# Driverless counterbalance stacker

**Who needs it, and why**
- Small warehouses that can't find drivers for night work. We rent them a truck that fetches, carries and racks pallets by itself.
- Their pallets stand in racks and on conveyors, where only forks can reach under them.
- Pilot sites expect the first ten trucks in nine months. We will change details after that.

**Load and work**
- 1,000 kg at a load centre of 600 mm, set down on a rack beam 3,200 mm high
- Lifting at 0.3 m/s, travel at 2 m/s
- Ten pallets an hour for six hours between charges, each with 100 m of driving, one loaded lift and one empty lift. It charges without a person.
- Floors and ramps slope up to 5%.
- Dry, dusty halls

**Must fit**
- Euro pallets to EN 13698-1, 1,200 x 800 x 144 mm, entered from the 800 mm side. Openings are 227.5 mm wide and 100 mm high.
- Doorways 3,300 mm high, with the mast lowered
- At most 1,050 mm wide, and 1,900 mm long without the fork blades
- At most 2,800 kg empty, for upper floors

**Safety**
- ISO 3691-4. It stops by itself before it reaches a person.
- The truck's restoring moment is at least 1.5 times the rated load's tipping moment.
- People lean on it and hit it: 300 N by hand on any outer part up to 1.7 m high.

**Volume and cost**
- 60 trucks a year
- At most 60,000 euros each to build

**Who makes it**
- We work with an industrial truck builder that cuts, welds, machines, paints and assembles. Its suppliers cover castings, forgings, gears, plastics, hydraulics, electronics and cable sets.

## Design

x runs toward the nose. Masses are estimates until the first truck is weighed: 2,300 kg empty, 3,300 kg laden.

## Keeping a tonne from tipping the truck

**1. Small load wheels close to the forks.** The load axle stands 136 mm behind the forks' front faces, so the load's moment is 1,000 kg x 0.736 m = 736 kg m. The truck must resist 1.5 times that, 1,104 kg m. At 2,300 kg its centre of mass must lie at least 480 mm ahead of the load axle.

I considered driving and braking the wheels under the mast, where the weight is. A 250 mm drive wheel there would move the axle about 62 mm toward the nose. That adds 62 kg m of tipping and takes away 143 kg m of restoring moment. Four 125 mm rollers stay instead. They carry about 2,725 kg laden, 680 kg each on an even floor, against a rating of 950 kg. How far a bump loads one of a pair beyond that has to be worked out.

**2. Ballast at the nose.** The 930 kg of steel slabs stand in three groups:
- 440 kg behind the bulkhead
- 217 kg between the drive webs
- 274 kg outside the webs

Together they give about 790 kg m. All of it behind the bulkhead would give at most 663 kg m and take weight off the driven wheel. The slabs are flame-cut plate, which needs no pattern and serves the cost aim.

## Reaching the beam through a 3.3 m door

**3. Two mast stages.** A single stage would need rails that reach about 4 m above the floor, too tall for the door. A third stage adds rails and overhang that this beam doesn't need. The inner mast rises 1,800 mm, and two leaf chains double that at the carriage.

The rails are S355 channels, 120 x 45 x 15 mm. The load puts 1,000 x 9.81 x 0.742 = 7.3 kN m on two of them. With a section modulus of 77,600 mm3 each, that is 47 MPa. The carriage's rollers, 405 mm apart, press 9 kN each on a flange, 19 mm from the web; spread over 38 mm, that bends it with 120 MPa. Forks, carriage and the pallet's place add about a tenth to both. S355 yields at 355 MPa.

**4. Two cylinders outside the rails.** They push 2 x (1,000 + 170) + 220 = 2,560 kg, or 25.1 kN. Two 45 mm bores need 79 bar for it, and relief is at 95 bar. One central cylinder would stand in the way of the carriage's anchor bar. At 29 l/min the forks rise at 0.3 m/s. The pump is sized for 32 l/min, because about a tenth leaks back inside it under load. Each chain pulls 5.7 kN against a breaking load of 48.9 kN.

## One wheel that drives, steers and brakes

**5. The motor stands still.** If the traction motor turned with the wheel, its 25 mm2 phase cables would flex through 190 degrees. So it stands upright on the drive plate, on the steering axis. The gear case swings below it in a slewing bearing.

Spur gears 19:80 and bevel gears 9:43 give 20.1:1. A laden truck on a 5% ramp, with 2% rolling resistance, needs 3,300 x 9.81 x 0.07 x 0.125 = 283 N m. The drive gives 285 N m rated and 480 N m peak.

**6. Steering.** Turning the standing tyre takes about 1,190 kg x 9.81 x 0.8 x 20 mm = 187 N m. A servo motor with a 40:1 gearbox and a 5:1 ring gear gives 270 N m.

**7. Speed follows the load.** Only the nose wheel is braked, and a full load leaves about 575 kg on it. At a friction of 0.4 the truck then slows at 0.68 m/s2 on the level. From 2 m/s, with 0.3 s of reaction, it would need 3.5 m, and the scanners' protective field is 3 m. A larger brake wouldn't help, because this one can already lock the wheel.

So lift pressure weighs the load, and the safety controller limits nose-first speed:
- 2 m/s up to 400 kg
- 1.5 m/s up to 700 kg
- 1.1 m/s up to 1,000 kg

Forks first, where the load hides the scanner, and with raised forks, the limit is 0.3 m/s.

## Seeing, and running for six hours

**8. Scanners outside the flanks.** Inside an 800 mm body the flanks would hide the sides. Two pods bring the front scanners out to where they look along the flanks, and the truck grows to 925 mm over its screw heads. A third scanner sits under the mast. A bridge carries a camera and two side sensors. Its 19 mm steel supports see about 26 MPa from 300 N at the top.

**9. Battery of 48 V, 200 Ah.** A loaded lift takes 132 A for 12 s, or 21 Wh. With an empty lift counted the same and 24 Wh of driving, ten pallets an hour need 660 W. Electronics add 360 W. Using 80% of 9.6 kWh gives 7.5 hours. Half the battery would give 3.8.

## Making 60 a year, and changing them

- **Frame, mast, carriage:** laser- or flame-cut plate and sawn channel, welded. A change is a new cutting file.
- **Drive plate:** bolted to its webs, so that no weld warps its bearing seat.
- **Gear case:** ductile iron with a steel lid, milled from solid for these numbers; a casting would need patterns before the first ten trucks.
- **Shafts and gears:** turned and hobbed; the bevel set is bought.
- **Nose, skirt, deck, bridge housing:** 4 mm ABS, thermoformed. Injection moulds of this size would not pay at 60 a year.
- **Side panels, lid, brackets:** laser-cut and bent sheet.
- **Bought:** motors, brake, wheels, bearings, forks, cylinders, chains, power pack, battery, inverters, controllers and sensors. Against dust, the ball bearings, steering bearing and mast rollers are sealed and the gear case runs in oil behind lip seals.

## Cables and hoses

- The cylinders' barrels don't move, so the lift doesn't flex their hoses.
- The carriage's sensor cable hangs in an energy chain, 22.5 mm wide, in a trough 28 mm wide inside.
- Power units and controllers are wired on one plate on the bulkhead. Cables pass the bulkhead and rear wall through grommets.

## Assembly and service

1. Weld and paint the frame; fit load wheels and ballast.
2. Build the whole drive on its plate at the bench, slide it in from the nose and bolt it down.
3. Nest carriage, inner mast and outer mast; bolt the mast to its seat and to the rear wall; hang the forks.
4. Fit power pack, electrics plate, scanners and bridge, then cables and battery.
5. Fit the covers, with the side panels last.

A side panel comes off alone: three screws at its rear edge, then it slides off three pegs.

## Check against the brief

| Target | Verdict |
|---|---|
| 1,000 kg at 600 mm | Met by calculation at 79 bar, under the relief's 95 bar, with 120 MPa in the rails' flanges; to be tested |
| Beam at 3,200 mm | Met: the pallet's feet reach 3,576 mm, and mast bending lowers the fork tips by about 15 mm |
| Lift 0.3 m/s | 0.30 m/s by calculation: of the pump's 32 l/min, 3 may leak back at 79 bar. A pump of 29 l/min would leave 26 and lift at 0.27 m/s. The larger one draws 132 A, too much for a 125 A fuse, so it has one of 150 A; to be tested |
| Travel 2 m/s | Met nose first up to 400 kg. Missed above that, 1.1 m/s with a full load, and forks first or with raised forks, 0.3 m/s. Question to the buyer: is that enough? Nose first at 1.1 m/s, ten times 100 m take 15 minutes an hour, but up a ramp the load leads, and every 10 m take 33 seconds; 2 m/s with a full load would need braked load wheels. The rollers' mounts leave no room for brakes, so they would have to change and the tipping factor be worked out again |
| Six hours | 7.5 by estimate; to be tested |
| Charging without a person | Automatic socket in the nose; to be tested |
| 5% slope | To be tested: rated torque just covers it at 2,300 kg empty, a heavier truck would draw on the peak, and grip is close: the climb takes 2,266 N, and at a friction of 0.4 the nose wheel's 575 kg give 2,256 N. Before release I must work out the weight that the slope adds there, and the motor's heat on the longest ramp. The load must point uphill |
| Dusty halls | To be tested |
| Euro pallet | Met: forks 40 mm thick, 560 mm over their outer edges, in openings 100 mm high that end 600 mm apart. The pallet stops at the forks' 20 mm heel radius, so its middle lies at 620 mm. There a full load tips with 756 kg m, which the truck's estimated moment still covers 1.9 times, and each of the two forks is rated for 1,000 kg at 600 mm |
| Door 3,300 mm | Met: 2,978 mm |
| Width, length | Met: 925 mm of 1,050 mm, and 1,688 mm of 1,900 mm |
| 2,800 kg | Estimated at 2,300 kg, perhaps 2,500 kg once every piece is counted; to be weighed |
| Tipping factor 1.5 | Estimated at 1.9 (about 1,420 kg m); to be tested |
| ISO 3691-4, stopping | Nose first, estimated within 2.7 m on a 5% slope; to be tested. Missed forks first with a load, which hides the rear scanner: there the truck only creeps at 0.3 m/s. It needs a safety-rated detector that sees beyond the load; its place, blind spots and cost have to be worked out. The model that follows doesn't have it yet, and that holds up its release. Sideways stability, with a raised load and in curves, isn't shown yet and needs its own calculation |
| 300 N by hand | Supports met: 26 MPa, and S235 yields at 225 MPa in 19 mm plate; stop-key brackets met by calculation: 300 N at the key's top, 93 mm up, bends a section modulus of 152 mm3 with 183 MPa. Soft sheet can yield at 140 MPa, and a bent bracket could jam its key, so they are cut from S355; covers are to be tested |
| 60 a year, first ten in nine months | Served by the processes without large tooling; lead times to be confirmed |
| 60,000 euros | Not costed; every piece has to be priced before release. Served by plate ballast, a welded frame and thermoformed covers |

Trade-offs I accept: no mast tilt, and a stroke shorter than rails of this length could give. One braked wheel and so slow laden travel stays open until the buyer answers.

design.py (build123d, millimetres) builds the pieces and their assembly, and ends with product, the parts list, where each made piece names the folder of its shop programs. Its other words: bodies: what moves as one, the first standing still; joins: how the copies of a body hold; joints: a tree, each at 0 in the pose drawn; stops: copies that meet at the end of a range; couples: gears, screws, belts and cables; rolls: how it runs on the floor; cables: drawn only; order: each copy with the way it comes from, and how far; show: about six seconds of the product at work; along: threaded on before the wire is fixed; carries: the load of its use; yearly: how many are made in a year; spec: the ratings, loads, sizes and flows of such a product; drives: what moves each axis; tools: tool points with their payload; harnesses: wires and cables with their ends, holds and runs, cut to length; tolerances: datums, sizes and fits that matter, by piece. Part 1 of 5:

FILE: design.py
"""Driverless counterbalance stacker: steered drive unit, counterweight module, two-stage mast. The nose points to +x, the forks to -x."""
import functools
import math

from build123d import *


# Stock sheet and plate
T2, T3, T5, T6, T8, T10, T13, T16, T19, T32, T38, T51 = 1.9, 3.04, 4.76, 6.35, 7.94, 9.53, 12.7, 15.88, 19.05, 31.75, 38.1, 50.8
PITCH = {3: 0.5, 4: 0.7, 5: 0.8, 6: 1, 8: 1.25, 10: 1.5, 12: 1.75, 16: 2, 20: 2.5}  # ISO 261 coarse
CLEAR = {3: 3.4, 4: 4.5, 5: 5.5, 6: 6.6, 8: 9, 10: 11, 12: 13.5, 16: 17.5, 20: 22}  # ISO 273 medium
CORE = {3: 2.5, 4: 3.3, 5: 4.2, 6: 5, 8: 6.8, 10: 8.5, 12: 10.2, 16: 14}  # tap drills
UP, DOWN, FORE, AFT, LEFT, RIGHT = (0, 0, 1), (0, 0, -1), (1, 0, 0), (-1, 0, 0), (0, 1, 0), (0, -1, 0)
SIDES = (1, -1)  # left, right
PLATE_BREAK = 0.5  # chamfer on the edges of the large plates that a hand meets
EDGE_BREAK = 0.3  # the same on bent sheet, sawn ends, the fork bars' lips and the floor's threads, which are drawn square

# Body
HALF = 400  # half the width
GROUND = 25  # ground clearance
SEAM = 3  # gap between covers
WALL = 4  # formed ABS
DRAFT = 2  # the nose's sides close in by this angle
NOSE_BACK = 1038
NOSE_TOP = 1093
NOSE_ROWS = [(0, 1504, 2200, 125), (550, 1506, 1150, 175), (1200, 1480, 680, 235)]  # height, nose x, bow radius, corner radius
GRIP_Z, GRIP_W = (480, 885), 24
SKIRT_BACK, SKIRT_TOP, SKIRT_HALF = 1320, 278, 459
SKIRT_ROWS = [(0, 1474, 2300, 52, SKIRT_HALF), (80, 1492, 1950, 52, SKIRT_HALF), (228, 1508, 1560, 52, SKIRT_HALF), (295, 1506, 1560, 160, 371)]  # as the nose's, and half width
SKIRT_SEAM = [(SKIRT_BACK, 230), (1105, 195, 35), (1090, GROUND)]  # the skirt's edge along the side
SLOT_Z, SLOT_POST_Y, SLOT_POST_W = (92, 128), 95, 14  # scanner slot; each scanner sees behind the posts that hide the other's view
POD_SCREWS_Z = (58, 185)  # the skirt's pods are screwed to the plates that close their backs
SOCKET_Y, SOCKET_Z, SOCKET_SIZE = 140, 220, (130, 44)  # charging socket
EYE_Y, EYE_SIZE = 262, 40  # docking sensor
PEEP_Y, PEEP_Z, PEEP = 426, 173, (26, 28)  # windows onto the scanners' displays
BAND_BACK, BAND_T, STRIP_Z = 1230, 4, 1108
KEY_X, KEY_FACE, KEY_T = (1098, 1204), 397, 23.3  # stop keys
KEY_TRAVEL, KEY_LIP = 8, (10, 4)  # at the bosses, where the switch latches after 6; depth and thickness of the finger lip
KEY_BOSSES, KEY_SCREWS = [(a * 28, 16) for a in SIDES], [(a * 28, -6) for a in SIDES]  # from the switch's axis
DECK_BACK, DECK_Z, DECK_SLOPE, DECK_H = 908, 1165, 3, 28
DECK = Pos(DECK_BACK, 0, DECK_Z) * Rot(0, DECK_SLOPE, 0)  # the plane of the deck's rim
DISH_X, DISH_FLOOR, DISH_DEPTH = 335, (230, 490), 20
SCREEN_SIZE, SCREEN_WINDOW = (160, 230), (124, 194)
SCREEN_SCREWS = [(DISH_X + a * 71, s * 106) for a in SIDES for s in SIDES]
DECK_SCREWS = [(x, s * y) for x, y in ((45, 320), (432, 282)) for s in SIDES]
DECK_PROPS, DISH_PROPS = [(45, s * 107) for s in SIDES], [(x, s * y) for x, y in ((310, 210), (425, 130)) for s in SIDES]  # the deck rests on them
POST_L = 120
FRAME_Z = DECK_H - WALL - POST_L  # top of the deck frame, under the deck's rim
STOP_X, STOP_Y, STOP_H = 254, 354, 64  # stop switch on the deck frame
STOP_SCREWS = [(a * 45, -36) for a in SIDES]
FLAP_HALF, FLAP_PIVOT, FLAP_SLEEVE = 68, (9, 20), (4.3, 6, 3)  # the key's flap hinges on the bracket's ears
BLOCK, BLOCK_HOLE = (30, 42, 25), 29  # blocks glued into the nose cover
WASHER, SHELL_WASHER = (6.4, 18, 1.6), (4.3, 12, 1)  # ISO 7093
NOSE_BLOCK_X = 1062
PANEL_TOP, PANEL_TAB, TAB_X, TAB_RUN = 1153, 1173, (185, 628), 33
PANEL_SCREWS = [(376, z) for z in (440, 800, 960)]  # in the rear flange; the front flange hangs on pegs in line with them
PEG, PEG_GROMMET = (8, 24), (11, 14, 2)  # ISO 8741; the grommet's hole and flange, and the thickness of its groove and of each flange
LID_TOP = 1191
LID_SCREWS_X, LID_FLANGE = (130, 690), 35

# Sensor bridge
SUPPORT_X, SUPPORT_FOOT, SUPPORT_KNEE = (802, 906), (1018, 1075), (1205, 1240)
SUPPORT_IN = HALF - T19
SUPPORT_SCREWS = [(778, 1060), (778, 1165), (884, 1105), (884, 1165)]
GROOVE_X, GROOVE_W, GROOVE_DEPTH, GROOVE_Z = 853, 16, 13, (1110, 1560)  # cable way
GROOVE_COVER_Z = (1196, 1476)
GROOVE_SCREWS = [(GROOVE_X + a * 17, z) for a, z in ((1, 1216), (-1, 1456))]
BRIDGE_Z, BRIDGE_UP, BRIDGE_DOWN, BRIDGE_SLOPE = 1590, 66, 106, 4  # parting, height above and below it
UPPER_LEAN, LOWER_LEAN, SHELL_DRAFT, SHELL_SEAM = 4, 20, 3, 0.8
SHELL_BACK, SHELL_NOSE, SHELL_BOW, SHELL_CORNER = 868, 1140, 520, 110
BEAM_BACK = SUPPORT_X[0] + 2
SHELL_SCREWS = [(18, s * y) for s in SIDES for y in (68, 280)]
EAR_X, EAR_HALF, EAR_UP, EAR_DOWN = (908, 962, 1010), 398, 32, 62  # the housing swells ahead of each side sensor: back, crest and foot, half width, height from the parting
CAMERA_X, CAMERA_Z, CAMERA_H, CAMERA_WINDOW = 1050, 1533, 32, (150, 26)
VENT_Z, VENT = 1570, (70, 16)  # slot over the camera's window
VISOR_X, VISOR_Z, VISOR_W = (846, 936), 1624, 44  # roof over each side sensor
CAMERA_SCREWS_Y, CAMERA_FOOT_Z = (-22, 22), 1590
BUTTON_X, BUTTON_Z, BUTTON_PITCH, BUTTON_D, BUTTON_SCREW = 828, 1574, 40, 22, 62
SIDE_EYE_X, SIDE_EYE_Z, SIDE_EYE_SCREW, SIDE_EYE_PORT = 882, 1576, 22, -24
REAR_STOP = (170, 1590)

# Frame
MAST_X, RAIL_D, RAIL_W, RAIL_T = -38, 120, 45, 15
RAIL_BACK = MAST_X + RAIL_D / 2
REAR_X = RAIL_BACK + T38
REAR_IN = REAR_X + T16
BULK_X = 745
BULK_FACE = BULK_X + T13
INNER = HALF - T8
BAY_BACK, BAY_SCREWS_Y = BULK_X - 2, (-250, 0, 250)  # cover between the bridge's supports
FLOOR_Z, FLOOR_END, FLOOR_TIP = GROUND + T16, 1455, 225
WALL_TOP = LID_TOP - T2
SIDE_END = NOSE_BACK - SEAM
ARM_END, ARM_TOP, ARM_R = -115, 195, 95
SEAT_END, SEAT_Z = -100, ARM_TOP - T19
CHEEK_PITCH = 101
CHEEKS_Y = (INNER - 2 * CHEEK_PITCH, INNER - CHEEK_PITCH)
SEAT_HALF = CHEEKS_Y[1] + T13
LOAD_X, LOAD_D, LOAD_W, PIN_D = -44, 125, 83, 25
AXLE_KEEPER, PIN_SLOT, PIN_TAIL = (20, 60), (5.5, 4.5), 12  # DIN 15058 plate; width and depth of its slot, in the end of the pin that stands out
AXLE_KEEPER_DROP = PIN_D / 2 - PIN_SLOT[1] + 0.5 + AXLE_KEEPER[0] / 2  # clear of the slot's floor, it takes none of the load
AXLE_KEEPER_SCREWS = [(AXLE_KEEPER_DROP, s * 18) for s in SIDES]
LOAD_WHEELS_Y = [s * (y + (CHEEK_PITCH + T13) / 2) for s in SIDES for y in CHEEKS_Y]
TUBE, TUBE_WALL = 40, 4  # top rails
TUBE_Y = INNER - TUBE / 2
STAY_Y, STAY_H = 348, 50  # ties between rear wall and bulkhead, behind the mast's lugs
WEB_Y, PLATE_HALF, PLATE_BACK, PLATE_END = 228, 252, 915, 1330  # drive plate, bolted onto its webs
WEB_BOLTS = [(PLATE_BACK + 20 + 110 * k, s * (WEB_Y + T19 / 2)) for s in SIDES for k in range(4)]
SLAB, NOSE_SLAB, SLAB_COUNT = (690, 540), (444, 420), 3  # counterweight behind the bulkhead, and between the drive webs
SLAB_BACK, SLAB_FRONT = BULK_X - SLAB_COUNT * T51, BULK_FACE + SLAB_COUNT * T51
SLAB_RODS, SLAB_ROD_L, SLAB_EYE = [(s * 150, 250) for s in SIDES], 365, 70
SIDE_SLAB_X, SIDE_SLAB_TOP, SIDE_SLAB_BOLTS = (770, 1255), 404, [(1100, 368), (1210, 368)]  # two more slabs outside each web load the braked wheel
SHELF_Z, SHELF_BACK, APRON = 750, 480, (270, 100)  # the apron keeps a hoisted battery from under the shelf
PACK_X, BUFFER_H, GAUGE_PORT = 612, 30, (35, 5, 165)
TANK = (186, 300, 235)  # 12.6 l inside, filled to 10.7; the full stroke takes 5.7 l and leaves the oil 92 deep
PACK_FEET = [(a * 108, s * 130) for a in SIDES for s in SIDES]
BATTERY_X, BATTERY = 300, (330, 500, 650)
BATTERY_FEET = [(a * 120, s * 270) for a in SIDES for s in SIDES]
GROMMET_D = 76
BULK_GROMMETS = [(-25, 1110), (110, 1110), (325, 1110)]
SCANNER_AT, SCANNER_Z, REAR_SCANNER_Z, SCANNER_R, SCANNER_SCREW = (1398, 408), 175, 78, 40, 21  # the front pair stand outside the flanks and look along them
SCANNER_NECK, SIDE_EYE_NECK = 16, 20  # they bring the plugs' nuts clear of the plates
SCANNER_FEET = [(-80, s * 18) for s in SIDES]
SHIELD_X, SHIELD_HALF, SHIELD_SCREWS = 1380, 320, [(1405, y) for y in (-280, 0, 280)]  # dark guard behind the scanner slot
HANGER_X, HANGER_SCREWS = 1425, [(1305, s * y) for s in SIDES for y in (110, 200)]  # carries the charging socket
LEDGE_Z, LEDGE_NOSE, LEDGE_BOW = 175, 1496, 1650  # its ledge backs the skirt

# Mast
STROKE, RAISED = 1800, 1100  # of the inner mast; the forks go twice as far
OUTER_Y, INNER_Y, CARRIAGE_Y = 255, 204, 153  # backs of the rails, outside of the carriage
MAST_FOOT, OUTER_TOP, INNER_TOP = ARM_TOP + T19, 2870, 2915
FOOT_BOLTS = [(x, s * y) for x, y in ((38, 275), (-74, 100)) for s in SIDES]
LUG_Z, LUG_Y, LUG_BOLT_Y, LUG_PITCH = 940, (214, 362), 338, 80
MIDDLE_TIE_Z, MIDDLE_TIE_X, TOP_TIE_Z, TOP_TIE_X, INNER_TIE_Z = 1775, (46, 98), 2775, (92, 142), (325, 385)
MAST_ROLLERS_Z, CARRIAGE_ROLLERS_Z = (275, 975), (285, 690)  # lowered
ROLLER = (35, 89.4, 22)  # bore, outside, width
COLLAR, STUB_L, PAD_TOP = 6, 32, 35.7
PAD_SHIM = (15, 21, 1)  # DIN 988; sets the side play
STUB_SEAT = (14, 7)  # the hole that centres a stub for welding; in the inner rail it is blind, and the guide pads' track stays whole
STUB_SECTION = [(0, -6), (6.45, -6), (6.95, -5.5), (6.95, 0), (23, 0), (23, COLLAR), (17.505, COLLAR), (17.505, STUB_L - 0.5), (17, STUB_L), (7, STUB_L), (7, STUB_L - 12), (0, STUB_L - 12)]
CLIP_GROOVE = (33, COLLAR + ROLLER[2], 1.6)  # DIN 471 35: diameter, place, width
PAD_SECTION = [(0, STUB_L - 8), (6.5, STUB_L - 8), (7.025, STUB_L - 7), (7.025, STUB_L + PAD_SHIM[2]), (14, STUB_L + PAD_SHIM[2]), (14, PAD_TOP - 0.8), (13.2, PAD_TOP), (0, PAD_TOP)]
BARREL_D, BORE_D, ROD_D, BARREL_TOP, PORT_Z = 55, 45, 35, 2860, 300
STRAPS_Z, STRAP_W, STRAP_SCREW, STRAP_PLAY = (2706, 2740), 22, 49, 3
CYLINDER_GAP, BARREL_PIN = 12.5, (8, 19)  # room for the rail's fillet weld and its bow; diameter and place of the pin that keeps the barrel from turning
CYLINDER_Y = OUTER_Y + CYLINDER_GAP + BARREL_D / 2
REAR_GROMMETS = [(CYLINDER_Y, PORT_Z), (-CYLINDER_Y, PORT_Z), (300, 1095), (320, 520)]
LEAF_CHAIN = (20.4, 15.1)  # ISO 4347 BL534: width over the pins, height of the plates
CHAIN_Y, SHEAVE_X, SHEAVE_Z, SHEAVE_PITCH_D, SHEAVE_GAP, SHEAVE_PIN_L = 115, 10, INNER_TOP - 20, 120, 37, 82
SHEAVE_WINDOW, KEEPER, KEEPER_SCREW = 144, (60, 108), 44  # the keeper lies 3.2 over the chain's plates and the window's ends 7; the chain would have to rise 10.5 to leave the sheave
SHEAVE_SECTION = [(26.5, -16.5), (62, -16.5), (63, -15.5), (63, 15.5), (62, 16.5), (26.5, 16.5), (25.99, 16), (25.99, 1), (23, 1), (23, -1), (25.99, -1), (25.99, -16)]  # seats N7
SHEAVE_GROOVE = (round(SHEAVE_PITCH_D - LEAF_CHAIN[1]), -12.5, 25)  # diameter, place, width
FORK_BACK, FORK_T, FORK_W, FORK_L, FORK_LOW, FORK_OUT, HEEL_R = -140, 40, 100, 1150, 36, 280, 20
FORK_IN, FORK_FACE = FORK_OUT - FORK_W, FORK_BACK - FORK_T
BAR_LOW, BAR_SPAN, LIP, LIP_ANGLE, NOTCH_W = FORK_LOW + 152, 407, (16, 13), 20, 16  # ISO 2328 class 2B
LIP_SLOPE = math.tan(math.radians(LIP_ANGLE))
LIP_ROOT = LIP[0] + LIP[1] * LIP_SLOPE
BAR, HOOK_PLAY, HOOK_H, NOTCH_PITCH = (32, 800, 110), 0.3, 30, 92
NOTCHES_Y = [s * (FORK_OUT - FORK_W / 2 + k * NOTCH_PITCH) for s in SIDES for k in (-2, -1, 0, 1)]
LATCH_PIN, LATCH_THREAD = 15.5, (22, 14)  # the latch in each upper hook; diameter and length of its bush
LATCH_SEAT = (FORK_BACK + LIP[0] / 2, BAR_LOW + BAR_SPAN + HOOK_H, FORK_W / 2)  # in the fork's own frame
BAR_STOPS = [(0, s * 382, -40) for s in SIDES]  # screw heads that keep an unlatched fork on the bar
LOAD_EYE_Y, LOAD_EYE_Z = -130, FORK_LOW + FORK_T + 22  # it looks at the end of the pallet's deck
ANCHOR_BAR_Z = 440
GUARD_X, GUARD, GUARD_Z = (-1120, -260), (20, 12, 2), FORK_LOW + 29  # wire guard
GUARD_SCREWS = [(x, GUARD_Z + 5) for x in (-1080, -300)]
GUARD_SLOT = 6  # at one of the screws; it takes up the scatter of the fork's holes
TIP_EYE_X, TIP_EYE_Z, TIP_EYE_SCREW = -1225, FORK_LOW + 31, 10
NAV_X, NAV_Z, NAV_HALF = 160, 2145, 80
NAV_SCREWS = [(a * 38, s * 38) for a in SIDES for s in SIDES]
NAV_BOLTS = [(s * 62, MIDDLE_TIE_Z + T51 / 2 + a * 14) for s in SIDES for a in SIDES]
LOOP_Y, MAST_BOX_SCREWS, CARRIAGE_BOX_SCREWS = 70, (103, 131), (-60, -34)  # the carriage's cable hangs in an energy chain
JUNCTION_W, LOOP_DROP, LOOP_L, LOOP_SCREWS_Z = 48, 112, 2570, (-9, -21)
LOOP_SECTION = (22.5, 15)  # outside of the energy chain's links
TROUGH, TROUGH_Y, TROUGH_TOP = (32, 40, 2), LOOP_Y + JUNCTION_W / 2, TOP_TIE_Z - LOOP_DROP - 12  # guides the energy chain's long strand
TROUGH_SCREWS = [(0, TROUGH_Y - TROUGH[1] / 2 + s * 36) for s in SIDES]
WIRE_AT, WIRE_LUG_Z, REEL_SCREWS = (-70, 342), 520, [(-90, 360), (44, 360)]  # draw-wire sensor; its wire ends on the carriage
PALLET, BIN = (1200, 800, 144), (594, 396, 140)  # EN 13698-1

# Drive unit, about the steering axis
STEER_X, STEER_RANGE = 1150, 95
WHEEL_D, WHEEL_W, RIM_D, WHEEL_PCD, WHEEL_FACE = 250, 80, 200, 90, -27
AXLE_Z = WHEEL_D / 2
SPUR_M, MOTOR_TEETH, SPUR_TEETH = 2, 19, 80  # straight teeth
BEVEL_M, BEVEL_TEETH, CROWN_TEETH, BEVEL_FACE, BEVEL_SHIFT = 3.5, 9, 43, 24, 0.45
STEER_M, PINION_TEETH, RING_TEETH = 3, 22, 110
BACKLASH = 0.12
SHAFT_Y = SPUR_M * (MOTOR_TEETH + SPUR_TEETH) / 2
PINION_R, STEER_MOTOR_TURN, ENCODER_TURN = STEER_M * (PINION_TEETH + RING_TEETH) / 2, 144, 216
CASE_R, CASE_Y, CASE_TOP, BOSS_D = 95, (46, 140), 255, 96
AXLE_BORES = [(72, -9, 0), (67.96, 0, 19), (60, 19, 41), (67.96, 41, 60), (160, 60, CASE_Y[1])]  # seal, bearing, shoulder, bearing, crown wheel
COVER_PCD, CAGE_D, CAGE_PCD = 175, 60, 73
CASE_SCREWS = [(a * 62, y) for a in SIDES for y in (66, 122)]
TUB_R, TUB_ROOM, TUB_FLOOR, TUB_TOP, FILL_Z = 105, 88, 270, 322, 296  # the spur teeth dip 3 into the oil
NUT_POCKET, BREATHER_Y = (32, 4), SHAFT_Y + 30
TUB_SCREWS = [(a * x, y) for a in SIDES for x, y in ((96.5, 28), (55, -79), (55, 178))]
DOWELS, DOWEL = [(a * 96.5, 72) for a in SIDES], (5, 20)
PLUG_PITCH, LEAD_IN = 1.5, 1.5  # DIN 908 M12 x 1.5; depth of the 30 degree chamfers that lead seals in
RING_SEAT, RING_HUB, RING_Z, SLEW_Z = 338, 160, (353, 381), 385
SLEW, SLEW_TRACK, SLEW_PCD, SLEW_REGISTER = (115, 260, 28), 176, (139, 238), 3
PLATE_Z = SLEW_Z + SLEW[2] - SLEW_REGISTER
PLATE_TOP = PLATE_Z + T19
STOP_PIN_R, STOP_PIN_TURN, STOP_SLEEVE = 146, 77, 18
ADAPTER_PILOT, ADAPTER_T, MOTOR_PILOT, MOTOR_PCD, MOTOR_L = 180, 20, 110, 198, 230
MOTOR_Z = PLATE_TOP + ADAPTER_T
BRAKE_L, BRAKE_R, BRAKE_PCD = 63.9, 75, 132
ROTOR_Z, MOTOR_WASHER = (269, MOTOR_Z + MOTOR_L + BRAKE_L + 4), (13, 24, 3)
SERVO_PILOT, SERVO_PCD = 80, 100
TAPER_AXLE, TAPER_SHAFT = (40, 68, 19, 14.5), (25, 47, 15, 11.5)  # 32008, 32005: bore, outside, width, outer ring
BALL_6205, SEAL_SEAT = (25, 52, 15), (72, 8)
SUPPORT_RING, PINION_SHIM, CROWN_SHIM = (25.1, 35, 2), (25.1, 35, 0.5), (35.1, 45, 0.5)  # DIN 988; the shims set the bevel gears' mesh
SPACER_SECTION = [(r, s * (LOAD_W / 2 - BALL_6205[2])) for r, s in ((12.75, -1), (16, -1), (16, 1), (12.75, 1))]
SHAFT_BEARINGS_Z, PINION_SHOULDER, SPUR_KEY_Z = (221, 263), 205.5, 292.5
AXLE_SPACER_SECTION = [(20.25, 18.5), (24, 18.5), (24, 41.5), (20.25, 41.5)]  # faced at assembly to set the taper bearings' preload
SHAFT_SPACER_SECTION = [(12.75, 220.5), (16, 220.5), (16, 263.5), (12.75, 263.5)]  # faced at assembly, as the axle's
MESH_Z, PINION_Z = (288, 308), (352, 382)
AXLE_KEY, SHAFT_KEY, MOTOR_KEY = (10, 8, 40, 5), (6, 6, 28, 3.5), (5, 5, 18, 3)  # DIN 6885: width, height, length, depth in the shaft
AXLE_SEAT, SEAL_D, FLANGE_BACK, CROWN_BORE, CROWN_Y, GEAR_BORE, MOTOR_BORE = 40.03, 50, -12, 35, (60, 105), 22, 17
AXLE_SECTION = [(0, -38), (24, -38), (24.98, -37), (24.98, WHEEL_FACE), (59, WHEEL_FACE), (60, WHEEL_FACE + 1), (60, FLANGE_BACK - 1), (59, FLANGE_BACK), (SEAL_D / 2, FLANGE_BACK), (SEAL_D / 2, -1.5),
                (24.3, 0), (AXLE_SEAT / 2, 0), (AXLE_SEAT / 2, 58.5), (19, 59.5), (17.49, 59.5), (17.49, 103), (16.5, 104), (0, 104)]
CAGE_SECTION = [(24, 209), (29, 209), (29.98, 210), (29.98, TUB_FLOOR), (43, TUB_FLOOR), (43, 277), (42, 278), (24, 278), (23.475, 277.5), (23.475, 263), (21, 263), (21, 221), (23.475, 221), (23.475, 209.5)]
COVER_SECTION = [(0, -9), (79, -9), (79.95, -7.5), (79.95, 0), (CASE_R, 0), (CASE_R, 7), (CASE_R - 1, 8), (48, 8), (36, 13), (0, 13)]
COVER_GROOVE, O_RING, DRAIN_R = (156, -5.9, 3.4), (155, 2.5), 62  # the O-ring is squeezed by 20%
SPUR_SECTION = [(11.5, 278), (19, 278), (19, MESH_Z[0]), (82, MESH_Z[0]), (82, MESH_Z[1]), (11.5, MESH_Z[1]), (11, 307.5), (11, 278.5)]
MOTOR_PINION_SECTION = [(9, 286), (21, 286), (21, 310), (9, 310), (8.5, 309.5), (8.5, 286.5)]
PINION_SECTION = [(11.5, PINION_Z[0]), (36, PINION_Z[0]), (36, PINION_Z[1]), (11.5, PINION_Z[1]), (11, 381.5), (11, 352.5)]
ENCODER_PINION_Z, ENCODER_SHOULDER, ENCODER_BORE, ENCODER_NECK = (360, 375), 391, 10, 14
ENCODER_KEY, ENCODER_KEY_Z, ENCODER_WASHER = (3, 3, 16, 1.8), 381, (4.3, 16, 1.2)  # DIN 6885
ENCODER_END = ENCODER_PINION_Z[0] - 0.1  # the washer seats on the shaft, so that no plastic lies under the screw's preload
ENCODER_PINION_SECTION = [(5.01, 360), (36, 360), (36, 375), (14, 375), (14, ENCODER_SHOULDER), (5.5, ENCODER_SHOULDER), (5.01, ENCODER_SHOULDER - 0.5)]
RING_SECTION = [(45, RING_SEAT), (79, RING_SEAT), (79.97, 339), (79.97, RING_Z[0]), (168, RING_Z[0]), (168, RING_Z[1]), (80, RING_Z[1]), (80, SLEW_Z), (57.48, SLEW_Z), (57.48, 390), (56.5, 391), (45, 391)]
ADAPTER_SECTION = [(55, -8), (89, -8), (89.97, -7), (89.97, 0), (131, 0), (131, ADAPTER_T - 1), (130, ADAPTER_T), (56, ADAPTER_T), (55, ADAPTER_T - 1)]

# Electrics on their plate (y, z)
PANEL_X, PANEL_HALF, PANEL_Z = BULK_FACE + T10, 330, (470, 1040)
PLATE_SCREWS = [(y, z) for y in (-310, 0, 310) for z in (482, 1028)]
FLANGE_T = 5
UNIT_SIZES = {"Inverter": (200, 150, 55), "Fuse box": (170, 140, 55), "Contactor": (70, 100, 55), "Steering controller": (110, 140, 40), "Converter": (90, 150, 45),
              "Safety controller": (220, 170, 50), "Computer": (200, 150, 60), "Bridge hub": (130, 100, 25)}
UNITS_AT = {"Inverter-1": (-160, 575), "Inverter-2": (-160, 765), "Fuse box-1": (-160, 945), "Contactor-1": (55, 920), "Steering controller-1": (50, 570), "Converter-1": (55, 745),
            "Safety controller-1": (205, 930), "Computer-1": (220, 745)}
HUB_AT = (-140, 1570)
BOARD, BOARD_AT, BOARD_LIFT = (140, 100, 1.6), (220, 575), 10
BOARD_INLET, BOARD_OUTLET = (-43, 35), (-20, 35)  # Molex Mega-Fit headers, and the holes of their pegs
BOARD_PEGS = [(x + dx, y + 6.02) for (x, y), pegs in ((BOARD_INLET, (5.17, -10.87)), (BOARD_OUTLET, (6.17, -6.17))) for dx in pegs]
BOARD_HOLES = [(k * 64, s * 44) for k in (-1, 0, 1) for s in SIDES]
SAFE_SPEEDS = ((2, 400), (1.5, 700), (1.1, 1000))  # m/s nose first, up to so many kg on the forks
MOUNT_H = 24  # cable tie mounts
SOCKETS = {"M8": (8, 8), "M12": (12, 12), "M23": (23, 15), "SB175": (30, 25), "SB50": (24, 10), "fitting": (17, 14)}  # diameter, height
STUD_BASE = 5

# Sockets of the bought units in their own frames: plug, place, way out; terminal studs: ring, places, axis, way the wires leave
PORTS = {
    "Inverter": {"dc": ("ring M8", [(-75, v, 55) for v in (15, -15)], UP, AFT), "ac": ("ring M8", [(70, v, 55) for v in (28, 0, -28)], UP, FORE),
                 "in": ("M12 5", (-25, -35, 55), UP), "out": ("M12 5", (-25, 35, 55), UP), "sensor": ("M12 5", (15, 35, 55), UP),
                 "off in": ("M12 5", (15, 0, 55), UP), "off out": ("M12 5", (15, -35, 55), UP)},
    "Fuse box": {"traction": ("ring M8", [(-65, v, 55) for v in (15, 40)], UP, AFT), "pump": ("ring M8", [(-65, v, 55) for v in (-40, -15)], UP, AFT),
                 "plus": ("ring M8", [(65, -25, 55)], UP, FORE), "minus": ("ring M8", [(65, 30, 55)], UP, FORE), "steering": ("M12 power 4", (10, -25, 55), UP)},
    "Contactor": {"in": ("ring M8", [(17, 18, 55)], UP, LEFT), "out": ("ring M8", [(-17, 0, 55)], UP, AFT), "coil": ("M8 4", (15, -20, 55), UP)},
    "Steering controller": {"dc": ("M12 power 4", (-5, 35, 40), UP), "motor": ("M23 8", (25, -30, 40), UP), "in": ("M12 5", (35, 35, 40), UP), "out": ("M12 5", (-35, 35, 40), UP),
                            "off in": ("M12 5", (-20, 0, 40), UP)},
    "Converter": {"in": ("M12 power 4", (15, 35, 45), UP), "out": ("M12 power 4", (15, -35, 45), UP), "remote": ("M12 5", (-25, 0, 45), UP)},
    "Safety controller": {name: ("M12 8" if "scanner" in name or name in ("bridge", "link") else "M12 power 4" if name == "dc" else "M12 5", (35 * (k % 6 - 2.5), 42 * (1 - k // 6), 50), UP) for k, name in enumerate(
        ("pressure", "right stop", "left stop", "bridge", "valve", "rear scanner", "drives off", "right scanner", "brake", "speed", "angle", "height", "coil", "steering off", "dc", "link", "dock", "left scanner"))},
    "Computer": {name: ("M12 5" if name in ("drives", "board") else "M12 power 4" if name == "dc" else "M12 8", (40 * (k % 4 - 1.5), 25 - 50 * (k // 4), 60), UP) for k, name in enumerate(
        ("screen", "link", "camera", "navigation", "drives", "dc", "board", "carriage"))},
    "Bridge hub": {name: ("M12 8" if name == "up" else "M12 5", (40 * (k % 3 - 1), 17 - 34 * (k // 3), 25), UP) for k, name in enumerate(("left eye", "stop", "right eye", "up", "keys"), 1)},
    "Traction motor": {"ac": ("ring M8", [(0, -108, z) for z in (150, 122, 94)], RIGHT, AFT), "sensor": ("M12 5", (-85, 0, 210), AFT)},
    "Brake": {"coil": ("M8 4", (1 - BRAKE_R, 0, 40), AFT)}, "Speed encoder": {"out": ("M12 5", (-28, 0, 20), AFT)},
    "Steering motor": {"in": ("M23 8", (0, 0, 240), UP)}, "Steering encoder": {"out": ("M12 5", (0, 0, 55), UP)},
    "Battery": {"main": ("SB175", (90, 60, BATTERY[2]), UP), "aux": ("M12 power 4", (90, 170, BATTERY[2]), UP), "can": ("M12 5", (90, 210, BATTERY[2]), UP), "charge": ("SB50", (10, 190, BATTERY[2]), UP)},
    "Power pack": {"ac": ("ring M8", [(x, -270, 205) for x in (-28, 0, 28)], UP, LEFT), "lower": ("M12 5", (-40, 5, 215), UP), "hold": ("M12 5", (-40, -45, 215), UP),
                   "left": ("fitting", (-114, 16, 100), LEFT), "right": ("fitting", (-114, -56, 100), RIGHT)},
    "Pressure sensor": {"out": ("M12 5", (0, 0, 45), UP)},
    "Cylinder barrel": {"oil": ("fitting", (BARREL_D / 2 - 2, 0, PORT_Z - MAST_FOOT), FORE)},
    "Safety scanner": {"out": ("M12 8", (-SCANNER_R - SCANNER_NECK, 0, 0), AFT)}, "Navigation scanner": {"out": ("M12 8", (20, 53, 25), LEFT)},
    "Stop switch": {"out": ("M12 5", (0, 0, -47), DOWN)}, "Button module": {"out": ("M12 5", (5, 25, -24), DOWN)}, "Side sensor": {"out": ("M12 5", (SIDE_EYE_PORT, 0, -SIDE_EYE_NECK), DOWN)},
    "Camera": {"out": ("M12 8", (0, -50, 0), AFT)}, "Touch screen": {"out": ("M12 8", (-30, 60, -22), AFT)},
    "Charging socket": {"out": ("SB50", (0, 21, 20), LEFT)}, "Docking sensor": {"out": ("M12 5", (0, 19, 16), LEFT)}, "Height sensor": {"out": ("M12 5", (15, 360, 140), UP)},
    "Mast junction": {"loop": ("M12 8", (0, 0, -30), DOWN), "in": ("M12 8", (117, JUNCTION_W / 2, -15), LEFT)},
    "Carriage junction": {"loop": ("M12 8", (0, 0, -30), DOWN), **{name: ("M8 4", (-70, y, -15), AFT) for name, y in (("left", 16), ("load", 0), ("right", -16))}},
    "Photo sensor": {"out": ("M8 4", (18, 0, 7), FORE)},
}


def outline(*corners):
    """A sketch through corners (u, v), or (u, v, radius) where one is rounded."""
    with BuildSketch() as sketch:
        Polygon(*[c[:2] for c in corners], align=None)
        for u, v, radius in (c for c in corners if len(c) == 3):
            fillet(sketch.vertices().sort_by_distance((u, v, 0))[0], radius)
    return sketch.sketch


def both_sides(*corners, flip=1):
    """The corners, then their mirror images: flip is the coordinate that changes sign."""
    return [*corners, *[tuple(-v if i == flip else v for i, v in enumerate(c)) for c in corners[::-1]]]


def folded(t, *corners):
    """The section of a bent sheet: one face runs through the corners (u, v, inner radius), the metal lies to its left."""
    points = [Vector(*c[:2]) for c in corners]
    ways = [(b - a).normalized() for a, b in zip(points, points[1:])]
    near, far = [], []
    for corner, p, a, b in zip(corners, points, [ways[0], *ways], [*ways, ways[-1]]):
        q = p + Vector(-a.Y - b.Y, a.X + b.X) * (t / (1 + a.dot(b)))
        left = a.cross(b).Z > 0
        near.append((p.X, p.Y, *[r + t * left for r in corner[2:]]))
        far.append((q.X, q.Y, *[r + t * (not left) for r in corner[2:]]))
    return outline(*near, *far[::-1])


def facing(at, way, across=None):
    """A place whose z axis points that way."""
    return Plane(at, x_dir=across or (LEFT if abs(way[0]) > 0.9 else FORE), z_dir=way).location


def ring(pcd, count, start=0, centre=(0, 0)):
    """Points on a pitch circle."""
    turns = [math.radians(start + 360 * k / count) for k in range(count)]
    return [(centre[0] + pcd / 2 * math.cos(a), centre[1] + pcd / 2 * math.sin(a)) for a in turns]


def level(points, z):
    return [(x, y, z) for x, y in points]


def block(x, y, z, mode=Mode.ADD, radius=0, along=Axis.Z):
    """Feature: a box between the limits x, y and z, its edges along one axis rounded."""
    box = Solid.make_box(x[1] - x[0], y[1] - y[0], z[1] - z[0], Plane((x[0], y[0], z[0])))
    add(box.fillet(radius, box.edges().filter_by(along)) if radius else box, mode=mode)


def bosses(points, d, length, way=UP, mode=Mode.ADD):
    """Feature: round bosses that start at the points."""
    with Locations(*[facing(p, way) for p in points]):
        Cylinder(d / 2, length, align=(Align.CENTER, Align.CENTER, Align.MIN), mode=mode)


def holes(points, d, depth, way=UP):
    """Feature: holes that start at the points and run that way."""
    bosses(points, d, depth, way, Mode.SUBTRACT)


def blind_holes(points, d, depth, way=UP):
    """Feature: holes that end in the drill's point."""
    holes(points, d, depth, way)
    with Locations(*[facing(p, way) * Pos(0, 0, depth) for p in points]):
        Cone(d / 2, 0, 0.3 * d, align=(Align.CENTER, Align.CENTER, Align.MIN), mode=Mode.SUBTRACT)


def tapped(points, d, depth, way=UP):
    """Feature: blind threads, drilled two and a half pitches deeper."""
    holes(points, CORE[d], depth + 2.5 * PITCH[d], way)
    holes(points, d, depth, way)


def plate(t, *corners):
    """Feature: a plate of that outline, from z = 0 up."""
    extrude(outline(*corners), t, dir=UP)


def break_edges(part):
    """Feature: a chamfer on the edges of both faces of a plate."""
    faces = part.faces().filter_by(Plane.XY).sort_by(Axis.Z)
    chamfer(faces[0].edges() + faces[-1].edges(), PLATE_BREAK)


def turned(*corners):
    """Feature: a section (radius, z) revolved about z."""
    revolve(Plane.XZ * outline(*corners), Axis.Z)


def side_cut(*corners):
    """Feature: an outline (x, z) cut right across the vehicle."""
    extrude(Plane.XZ * outline(*corners), 2 * HALF, both=True, mode=Mode.SUBTRACT)


def bow_corner(nose, bow, corner, half, start):
    """Centre of the corner arc that joins a drafted side to the bow, and the angle at which it meets the bow."""
    out = Vector(math.sin(math.radians(DRAFT)), math.cos(math.radians(DRAFT)))
    along, first, middle = Vector(out.Y, -out.X), Vector(start, half) - out * corner, Vector(nose - bow, 0)
    centre = first + along * (math.sqrt((bow - corner) ** 2 - (first - middle).dot(out) ** 2) - (first - middle).dot(along))
    return centre, math.degrees(math.atan2(centre.Y, centre.X - middle.X))


def bow_plan(z, nose, bow, corner, half=HALF, inset=0, start=NOSE_BACK, back=NOSE_BACK):
    """A level section of a cover: two drafted sides, two corners and the bow between them."""
    centre, angle = bow_corner(nose, bow, corner, half, start)
    a, m, b = [centre + Vector(corner - inset, 0).rotate(Axis.Z, turn) for turn in (90 - DRAFT, (90 - DRAFT + angle) / 2, angle)]
    left = [Vector(p.X, p.Y, z) for p in (Vector(back, a.Y + (a.X - back) * math.tan(math.radians(DRAFT))), a, m, b)]
    right = [Vector(p.X, -p.Y, z) for p in left]
    return Face(Wire([Edge.make_line(*right[:2]), Edge.make_three_point_arc(*right[1:]), Edge.make_three_point_arc(right[3], (nose - inset, 0, z), left[3]),
                      Edge.make_three_point_arc(*left[:0:-1]), Edge.make_line(left[1], left[0]), Edge.make_line(left[0], right[0])]))


def deck_height(x):
    return DECK_Z - (x - DECK_BACK) * math.tan(math.radians(DECK_SLOPE))


def side_y(x):
    """The outside of the nose's flat side."""
    return HALF - (x - NOSE_BACK) * math.tan(math.radians(DRAFT))


def about(middle, size):
    return middle - size / 2, middle + size / 2


def rectangle(u, v, *radius):
    return [(u[0], v[0], *radius), (u[1], v[0], *radius), (u[1], v[1], *radius), (u[0], v[1], *radius)]


def sleeve(bore, outside, z0, z1):
    """Feature: a plain ring about z."""
    turned(*rectangle((bore / 2, outside / 2), (z0, z1)))


def unit_holes(name):
    u, v, _ = UNIT_SIZES[name]
    return [(a * (u / 2 - 10), b * (v / 2 - 7)) for a in SIDES for b in SIDES]


def flank(module, teeth, radius, shift=0, backlash=BACKLASH):
    """Half the angle of a 20 degree involute tooth at that radius."""
    pressure, pitch = math.radians(20), module * teeth / 2
    here = math.acos(min(1, pitch * math.cos(pressure) / radius))
    return (module * (math.pi / 2 + 2 * shift * math.tan(pressure)) - backlash) / (2 * pitch) + math.tan(pressure) - pressure - math.tan(here) + here


def spur_teeth(module, teeth, z0, z1):
    """Feature: the tooth gaps of a spur gear; a tooth points along x."""
    pitch = module * teeth / 2
    root, top = pitch - 1.25 * module, pitch + 1.25 * module
    start = max(pitch * math.cos(math.radians(20)), root + 0.3 * module)
    at = lambda r, half: Vector(r * math.cos(half), r * math.sin(half))
    side = [at(r, math.pi / teeth - flank(module, teeth, r)) for r in (start + (top - start) * (k / 4) ** 1.5 for k in range(5))]
    foot = at(root, math.pi / teeth - flank(module, teeth, root) - 0.1 * module / root)
    other = lambda p: Vector(p.X, -p.Y)
    gap = Face(Wire([Edge.make_line(foot, side[0]), Edge.make_spline(side), Edge.make_line(side[-1], other(side[-1])), Edge.make_spline([other(p) for p in side[::-1]]),
                     Edge.make_line(other(side[0]), other(foot)), Edge.make_line(other(foot), foot)]))
    extrude([Pos(0, 0, z0) * Rot(0, 0, 360 * (k + 0.5) / teeth) * gap for k in range(teeth)], z1 - z0, dir=UP, mode=Mode.SUBTRACT)


def bevel_gear(teeth, mate, shift):
    """A straight bevel gear's rim and teeth: the apex at the origin, the back toward +z, a tooth along x."""
    cone, reach = math.atan2(teeth, mate), BEVEL_M * math.hypot(teeth, mate) / 2
    virtual, small = teeth / math.cos(cone), 1 - BEVEL_FACE / reach
    pitch = BEVEL_M * virtual / 2
    root, top = pitch - (1.25 - shift) * BEVEL_M, pitch + (0.9 + shift) * BEVEL_M
    back = lambda r, half: Vector(r * math.cos(half) - pitch, r * math.sin(half), reach).rotate(Axis.Y, math.degrees(cone))
    start = max(pitch * math.cos(math.radians(20)), root)
    radii = [root - 1.5, *(start + (top - start) * (k / 4) ** 1.5 for k in range(5))]
    a, b = ([back(r, s * flank(BEVEL_M, virtual, max(r, start), shift, 0.2)) for r in radii] for s in SIDES)
    section = lambda a, b: Wire([Edge.make_line(a[0], a[1]), Edge.make_spline(a[1:]), Edge.make_line(a[-1], b[-1]), Edge.make_spline(b[:0:-1]), Edge.make_line(b[1], b[0]), Edge.make_line(b[0], a[0])])
    tooth = Solid.make_loft([section([p * f for p in a], [p * f for p in b]) for f in (0.995, small + 0.005)], True)
    heel = back(root, 0)
    with BuildPart() as gear:
        turned((0, heel.Z * small), (heel.X * small, heel.Z * small), (heel.X, heel.Z), (heel.X, heel.Z + 3), (0, heel.Z + 3))
        with PolarLocations(0, teeth):
            add(tooth)
    return gear.part


def key_slot(key, shaft_d, z):
    """The outline of a parallel key on the floor of its seat, on the shaft's +x side."""
    with BuildSketch(Plane.YZ.offset(shaft_d / 2 - key[3])) as slot:
        with Locations((0, z)):
            SlotOverall(key[2], key[0], rotation=90)
    return slot.sketch


def key_seat(key, shaft_d, z, side=1):
    """Feature: the seat of a parallel key."""
    extrude(Rot(0, 0, 90 - 90 * side) * key_slot(key, shaft_d, z), key[1], dir=(side, 0, 0), mode=Mode.SUBTRACT)


def keyway_top(key, bore):
    return bore / 2 - key[3] + key[1] + 0.3


def keyway(key, bore, z0, z1):
    """Feature: the keyway of a hub."""
    block((0, keyway_top(key, bore)), about(0, key[0]), (z0, z1), Mode.SUBTRACT)


# ---- Places

def upright(y, t, side):
    """For a plate drawn as seen from the side, its inner face y from the middle."""
    return facing((0, y + t if side > 0 else -y, 0), RIGHT)


def across(x):
    """For a plate drawn as seen from the nose."""
    return facing((x, 0, 0), FORE)


def outward(x, y, z, side):
    return facing((x, side * y, z), (0, side, 0))


def block_place(x, z, side):
    """A block on the flat inside of the nose cover."""
    return Pos(x, side * (side_y(x) - WALL - 0.08), z) * Rot(0, 0, 90 - side * (90 + DRAFT))


def bracket_place(side):
    return DECK * Pos(STOP_X, side * STOP_Y, FRAME_Z) * Rot(0, 0, 90 - 90 * side)


def stop_place(side):
    return bracket_place(side) * facing((0, 0, STOP_H), LEFT)


def key_place(key, shaft_d, z):
    return facing((shaft_d / 2 - key[3], 0, z), FORE)


def spot(place, *point):
    return tuple((place * Pos(*point)).position)


FLIP = Rot(180, 0, 0)
DRIVE = Pos(STEER_X, 0, 0)
AXLE_IN_CASE = facing((0, 0, AXLE_Z), LEFT)
AXLE = DRIVE * AXLE_IN_CASE
CROWN = AXLE * Rot(0, 0, 90)  # a gap faces the bevel pinion
SHAFT = DRIVE * Pos(0, SHAFT_Y) * Rot(0, 0, -90)
ROTOR = DRIVE * Rot(0, 0, -90)
SERVO, ENCODER = (DRIVE * Rot(0, 0, turn) * Pos(PINION_R, 0) for turn in (STEER_MOTOR_TURN, ENCODER_TURN))
STEERING_STOPS = [DRIVE * Rot(0, 0, s * STOP_PIN_TURN) * Pos(STOP_PIN_R, 0, PLATE_Z) * FLIP for s in SIDES]
MESHED = Rot(0, 0, 180 / PINION_TEETH)
LIFTED, CARRIED = Pos(0, 0, RAISED), Pos(0, 0, 2 * RAISED)
UPPER_SHELL = Pos(SHELL_BACK, 0, BRIDGE_Z)
LOWER_SHELL = UPPER_SHELL * FLIP
SHELL_TOPS = [half * Pos(0, 0, height) * Rot(0, BRIDGE_SLOPE, 0) for half, height in ((UPPER_SHELL, BRIDGE_UP), (LOWER_SHELL, BRIDGE_DOWN))]
SHELL_SCREW_PLACES = [top * Pos(x, y) for top in SHELL_TOPS for x, y in SHELL_SCREWS]
LOAD_WHEELS = [facing((LOAD_X, y, LOAD_D / 2), LEFT) for y in LOAD_WHEELS_Y]
SHEAVES = [LIFTED * outward(SHEAVE_X, CHAIN_Y, SHEAVE_Z, s) for s in SIDES]
AXLE_KEEPERS = [up * facing((x, s * y, z), (0, -s, 0), DOWN) for up, x, y, z in ((Pos(), LOAD_X, CHEEKS_Y[0], LOAD_D / 2), (LIFTED, SHEAVE_X, CHAIN_Y - SHEAVE_GAP / 2 - T16, SHEAVE_Z)) for s in SIDES]
PINS = [p * Pos(0, 0, PIN_TAIL) * FLIP for p in AXLE_KEEPERS]
STUBS = [up * outward(MAST_X, y, z, s) for up, y, heights in ((LIFTED, INNER_Y, MAST_ROLLERS_Z), (CARRIED, CARRIAGE_Y, CARRIAGE_ROLLERS_Z)) for s in SIDES for z in heights]
BALL_BEARINGS = [p * Pos(0, 0, z) for p in LOAD_WHEELS for z in (LOAD_W / 2 - BALL_6205[2], -LOAD_W / 2)] + [p * Pos(0, 0, z) for p in SHEAVES for z in (1, -1 - BALL_6205[2])]
SUPPORT_RINGS = [p * Pos(0, 0, z) for places, half in ((LOAD_WHEELS, LOAD_W / 2), (SHEAVES, BALL_6205[2] + 1)) for p in places for z in (half, -half - SUPPORT_RING[2])] + [p * Pos(0, 0, -1) for p in SHEAVES]
AXLE_BEARINGS = [AXLE * Pos(0, 0, AXLE_BORES[2][1]) * FLIP, AXLE * Pos(0, 0, AXLE_BORES[2][2])]
SHAFT_BEARINGS = [SHAFT * Pos(0, 0, SHAFT_BEARINGS_Z[0]) * FLIP, SHAFT * Pos(0, 0, SHAFT_BEARINGS_Z[1])]
ANCHORS = [(up * Pos(SHEAVE_X + a * SHEAVE_PITCH_D / 2, s * CHAIN_Y, z + t), t) for up, a, z, t in ((Pos(), 1, MIDDLE_TIE_Z, T51), (CARRIED, -1, ANCHOR_BAR_Z, T32)) for s in SIDES]
STRAPS = [Pos(MAST_X, s * (OUTER_Y + T10), z) * Rot(0, 0, 90 - 90 * s) for s in SIDES for z in STRAPS_Z]
CORNERS = [Pos(SCANNER_AT[0], s * SCANNER_AT[1]) * Rot(0, 0, 45 * s) for s in SIDES]
FLANKS = [Pos(NOSE_BACK, s * INNER) * Rot(0, 0, -s * DRAFT) for s in SIDES]
PODS = [flank * facing((SKIRT_BACK - NOSE_BACK + T8 * (s < 0), s * T8, 0), (s, 0, 0), (0, s, 0)) for s, flank in zip(SIDES, FLANKS)]
POD_W = round(SKIRT_HALF - WALL - side_y(SKIRT_BACK), 2)
POD_SCREWS = [pod * facing((POD_W + WALL + 0.05, z, T8 / 2), FORE) for pod in PODS for z in POD_SCREWS_Z]
STOP_KEYS = [stop_place(s) * Pos(0, 0, KEY_FACE - STOP_Y) * FLIP for s in SIDES]
FLAP_PIVOTS = [bracket_place(s) * facing((a * FLAP_HALF, *FLAP_PIVOT), (a, 0, 0)) for s in SIDES for a in SIDES]
KEEPERS = [LIFTED * Pos(SHEAVE_X, s * CHAIN_Y, INNER_TOP + T51) for s in SIDES]
UPPER_BAR = CARRIED * Pos(FORK_BACK, 0, BAR_LOW + BAR_SPAN)
FORK_LATCHES = [UPPER_BAR * Pos(LIP[0] / 2, s * (FORK_OUT - FORK_W / 2), HOOK_H) for s in SIDES]
PANEL_POINTS = [(s * y, z) for s in SIDES for y, z in PANEL_SCREWS]
PIN_BLOCKS = [block_place(NOSE_BLOCK_X, FLOOR_Z, s) for s in SIDES]
TOP_BLOCKS = [Pos(block_place(NOSE_BLOCK_X, deck_height(NOSE_BLOCK_X) + FRAME_Z / math.cos(math.radians(DECK_SLOPE)), s).position) * Rot(0, DECK_SLOPE, 0) * Rot(0, 0, 90 - s * (90 + DRAFT)) for s in SIDES]
PALLET_PLACE = CARRIED * Pos(FORK_FACE - HEEL_R - PALLET[0] / 2, 0, FORK_LOW + FORK_T - 100)
BOARD_PLACE = facing((PANEL_X + BOARD_LIFT, *BOARD_AT), FORE)

# Units that cables or hoses reach
WIRED = {
    **{name: facing((PANEL_X, *at), FORE) for name, at in UNITS_AT.items()},
    "Bridge hub-1": facing((BEAM_BACK + T5, *HUB_AT), FORE),
    "Traction motor-1": DRIVE * Pos(0, 0, MOTOR_Z), "Brake-1": DRIVE * Pos(0, 0, MOTOR_Z + MOTOR_L), "Speed encoder-1": DRIVE * Pos(0, 0, MOTOR_Z + MOTOR_L + BRAKE_L),
    "Steering motor-1": SERVO * Pos(0, 0, PLATE_TOP), "Steering encoder-1": ENCODER * Pos(0, 0, PLATE_TOP),
    "Battery-1": Pos(BATTERY_X, 0, FLOOR_Z), "Power pack-1": Pos(PACK_X, 0, SHELF_Z + T10 + BUFFER_H),
    "Safety scanner-3": facing((REAR_X - SCANNER_R, 0, REAR_SCANNER_Z), DOWN, AFT), "Navigation scanner-1": Pos(NAV_X, 0, NAV_Z),
    "Stop switch-3": facing((BEAM_BACK, *REAR_STOP), AFT), "Camera-1": Pos(CAMERA_X, 0, CAMERA_Z), "Touch screen-1": DECK * Pos(DISH_X, 0, DECK_H - DISH_DEPTH),
    "Charging socket-1": facing((HANGER_X, SOCKET_Y, SOCKET_Z), FORE), "Docking sensor-1": facing((HANGER_X, EYE_Y, SOCKET_Z), FORE), "Height sensor-1": Pos(0, 0, MAST_FOOT),
    "Mast junction-1": Pos(0, LOOP_Y, TOP_TIE_Z), "Carriage junction-1": CARRIED * Pos(0, -LOOP_Y, ANCHOR_BAR_Z), "Photo sensor-3": CARRIED * facing((FORK_BACK - T13, LOAD_EYE_Y, LOAD_EYE_Z), AFT, UP),
}

for n, s in enumerate(SIDES, 1):
    WIRED |= {f"Cylinder barrel-{n}": Pos(MAST_X, s * CYLINDER_Y, MAST_FOOT), f"Safety scanner-{n}": CORNERS[n - 1] * Pos(0, 0, SCANNER_Z), f"Stop switch-{n}": stop_place(s),
              f"Button module-{n}": outward(BUTTON_X, SUPPORT_IN, BUTTON_Z, s), f"Side sensor-{n}": outward(SIDE_EYE_X, HALF, SIDE_EYE_Z, s),
              f"Photo sensor-{n}": CARRIED * outward(TIP_EYE_X, -FORK_IN, TIP_EYE_Z, -s)}
WIRED["Pressure sensor-1"] = WIRED["Power pack-1"] * Pos(*GAUGE_PORT)
LOOP_ENDS = [WIRED["Mast junction-1"], WIRED["Carriage junction-1"] * Rot(0, 0, 180)]


# ---- Covers

@functools.cache
def nose_body(inset=0, back=NOSE_BACK):
    with BuildPart() as body:
        loft([bow_plan(*row, inset=inset, back=back) for row in NOSE_ROWS])
    return body.part


def nose_trims():
    """What is routed off the nose cover, seen from the side: skirt, grip, light band and stop key."""
    (x0, z0), (x1, z1, radius), (x2, _) = SKIRT_SEAM
    far, behind = NOSE_ROWS[1][1] + 50, NOSE_BACK - 50
    return [[(far, -50), (far, SKIRT_TOP + SEAM), (x0 - SEAM, SKIRT_TOP + SEAM, 8), (x0 - SEAM, z0 + SEAM), (x1 - SEAM, z1 + SEAM, radius + SEAM), (x2 - SEAM, GROUND), (behind, GROUND), (behind, -50)],
            [(behind, GRIP_Z[0]), (NOSE_BACK + GRIP_W, GRIP_Z[0], 20), (NOSE_BACK + GRIP_W, GRIP_Z[1], 20), (behind, GRIP_Z[1])],
            [(far, NOSE_TOP), (far, 1300), (behind, 1300), (behind, deck_height(behind) - 1), (KEY_X[0] - SEAM, deck_height(KEY_X[0] - SEAM) - 1), (KEY_X[0] - SEAM, NOSE_TOP, 38)]]


def make_nose_cover():
    with BuildPart() as cover:
        add(nose_body())
        add(nose_body(WALL, NOSE_BACK - 10), mode=Mode.SUBTRACT)
        for corners in nose_trims():
            side_cut(*corners)
    return cover.part


@functools.cache
def skirt_body(inset=0, back=SKIRT_BACK):
    """The skirt swells at its corners, over the scanners, and a sloped shoulder leads back to the nose cover."""
    drops = (0, 0, 0.5, 0.5)  # the wall stays even round the shoulder
    with BuildPart() as body:
        loft([bow_plan(z - inset * drop, *row, inset=inset, start=SKIRT_BACK, back=back) for (z, *row), drop in zip(SKIRT_ROWS, drops)], ruled=True)
    return body.part


def scanner_slots():
    """The slot's three lengths between its posts, seen from the front; it runs out through the pods' backs."""
    near, far = about(SLOT_POST_Y, SLOT_POST_W)
    return [Plane.YZ.offset(SKIRT_BACK - 10) * outline(*rectangle(y, SLOT_Z, 8)) for y in ((-2 * HALF, -far), (-near, near), (far, 2 * HALF))]


def skirt_windows():
    """The windows of the charging socket, the docking sensor and the scanners' displays, seen from the front."""
    with BuildSketch(Plane.YZ.offset(HANGER_X)) as windows:
        with Locations((SOCKET_Y, SOCKET_Z)):
            SlotOverall(*SOCKET_SIZE)
        with Locations((EYE_Y, SOCKET_Z)):
            RectangleRounded(EYE_SIZE, EYE_SIZE, 8)
        with Locations(*[(s * PEEP_Y, PEEP_Z) for s in SIDES]):
            RectangleRounded(*PEEP, 8)
    return windows.sketch


def make_skirt():
    with BuildPart() as skirt:
        add(skirt_body())
        add(skirt_body(WALL, SKIRT_BACK - 10), mode=Mode.SUBTRACT)
        split(bisect_by=Plane.XY.offset(GROUND))
        split(bisect_by=Plane.XY.offset(SKIRT_TOP), keep=Keep.BOTTOM)
        for slot in scanner_slots():
            extrude(slot, 250, dir=FORE, mode=Mode.SUBTRACT)
        with Locations(*POD_SCREWS):
            Hole(CLEAR[4] / 2, 10)
        extrude(skirt_windows(), 120, dir=FORE, mode=Mode.SUBTRACT)
    return skirt.part


def make_skirt_side():
    end = SKIRT_BACK + T8 + 1
    with BuildPart() as side:
        plate(T8, *[(x - NOSE_BACK - 1, *rest) for x, *rest in (*SKIRT_SEAM, (end, GROUND), (end, SKIRT_SEAM[0][1]))])
    return side.part


def make_lower_pod_plate():
    with BuildPart() as part:
        plate(T8, *rectangle((0, POD_W), (GROUND, SLOT_Z[0])))
        tapped([(POD_W, POD_SCREWS_Z[0], T8 / 2)], 4, 10, AFT)
    return part.part


def make_upper_pod_plate():
    with BuildPart() as part:
        plate(T8, (0, SLOT_Z[1]), (POD_W, SLOT_Z[1]), (POD_W, SKIRT_ROWS[2][0] - 5), (0, SKIRT_TOP - 5))
        tapped([(POD_W, POD_SCREWS_Z[1], T8 / 2)], 4, 10, AFT)
    return part.part


def make_cover_block():
    with BuildPart() as part:
        block(about(0, BLOCK[0]), (-BLOCK[1], 0), (0, BLOCK[2]))
        holes([(0, -BLOCK_HOLE, 0)], CLEAR[6], BLOCK[2])
    return part.part


def band_line(inset, back):
    """The nose's top edge as corners and inner radii, for a strip of which the inside lies that far in."""
    nose, bow, corner = [sum(row[k] * math.prod((NOSE_TOP - other[0]) / (row[0] - other[0]) for other in NOSE_ROWS if other != row) for row in NOSE_ROWS) for k in (1, 2, 3)]
    centre, angle = bow_corner(nose, bow, corner, HALF, NOSE_BACK)
    half_turn = (90 - DRAFT - angle) / 2
    knee = centre + Vector((corner - inset) / math.cos(math.radians(half_turn)), 0).rotate(Axis.Z, angle + half_turn)
    tip = nose - bow + (bow - inset) / math.cos(math.radians(angle))
    left = [(back, side_y(back) - inset), (knee.X, knee.Y, round(0.98 * (corner - inset)))]  # short flats between the bends
    return [*left, (tip, 0, round(0.98 * (bow - inset))), *both_sides(*left)[2:]]


def make_light_band():
    with BuildPart() as band:
        extrude(Pos(0, 0, NOSE_TOP) * folded(BAND_T, *band_line(BAND_T, BAND_BACK)), 80, dir=UP)
        split(bisect_by=Plane(DECK).offset(-1), keep=Keep.BOTTOM)
    return band.part


def make_light_strip():
    with BuildPart() as strip:
        extrude(Pos(0, 0, STRIP_Z) * folded(3, *band_line(BAND_T + 3.1, BAND_BACK)), 14, dir=UP)
    return strip.part


@functools.cache
def deck_body(inset=0, below=0, back=0):
    """The deck in the plane of its rim: a drafted rim, a round edge and the dish for the screen."""
    _, nose, bow, corner = NOSE_ROWS[2]
    lean, grow = math.tan(math.radians(10)), inset * math.tan(math.radians(15))
    with BuildPart() as body:
        loft([bow_plan(z, nose + 8 - DECK_BACK, bow + 20, corner - 8, HALF, inset + z * lean, NOSE_BACK - DECK_BACK, back) for z in (-below, DECK_H - inset)], ruled=True)
        fillet(body.edges().group_by(Axis.Z)[-1].sort_by(Axis.X)[1:], 16 - inset)
        with BuildSketch(Plane.XY.offset(DECK_H - DISH_DEPTH - inset)):
            with Locations((DISH_X, 0)):
                RectangleRounded(DISH_FLOOR[0] + 2 * grow, DISH_FLOOR[1] + 2 * grow, 100 + grow)
        extrude(amount=DISH_DEPTH + 1, taper=-60, mode=Mode.SUBTRACT)
        fillet(body.faces().filter_by(Plane.XY).sort_by(Axis.Z)[-1].inner_wires()[0].edges(), 24 - inset)
        fillet(body.faces().filter_by(Plane.XY).sort_by(Axis.Z)[1].edges(), 20 + inset)
    return body.part


def screen_window():
    return outline(*rectangle(about(DISH_X, SCREEN_WINDOW[0]), about(0, SCREEN_WINDOW[1]), 8))


def make_deck():
    with BuildPart() as deck:
        add(deck_body())
        add(deck_body(WALL, 5, -10), mode=Mode.SUBTRACT)
        extrude(screen_window(), DECK_H, dir=UP, mode=Mode.SUBTRACT)
        holes(level(DECK_SCREWS, 0), CLEAR[6], DECK_H)
        holes(level(SCREEN_SCREWS, 0), CLEAR[4], DECK_H)
    return deck.part
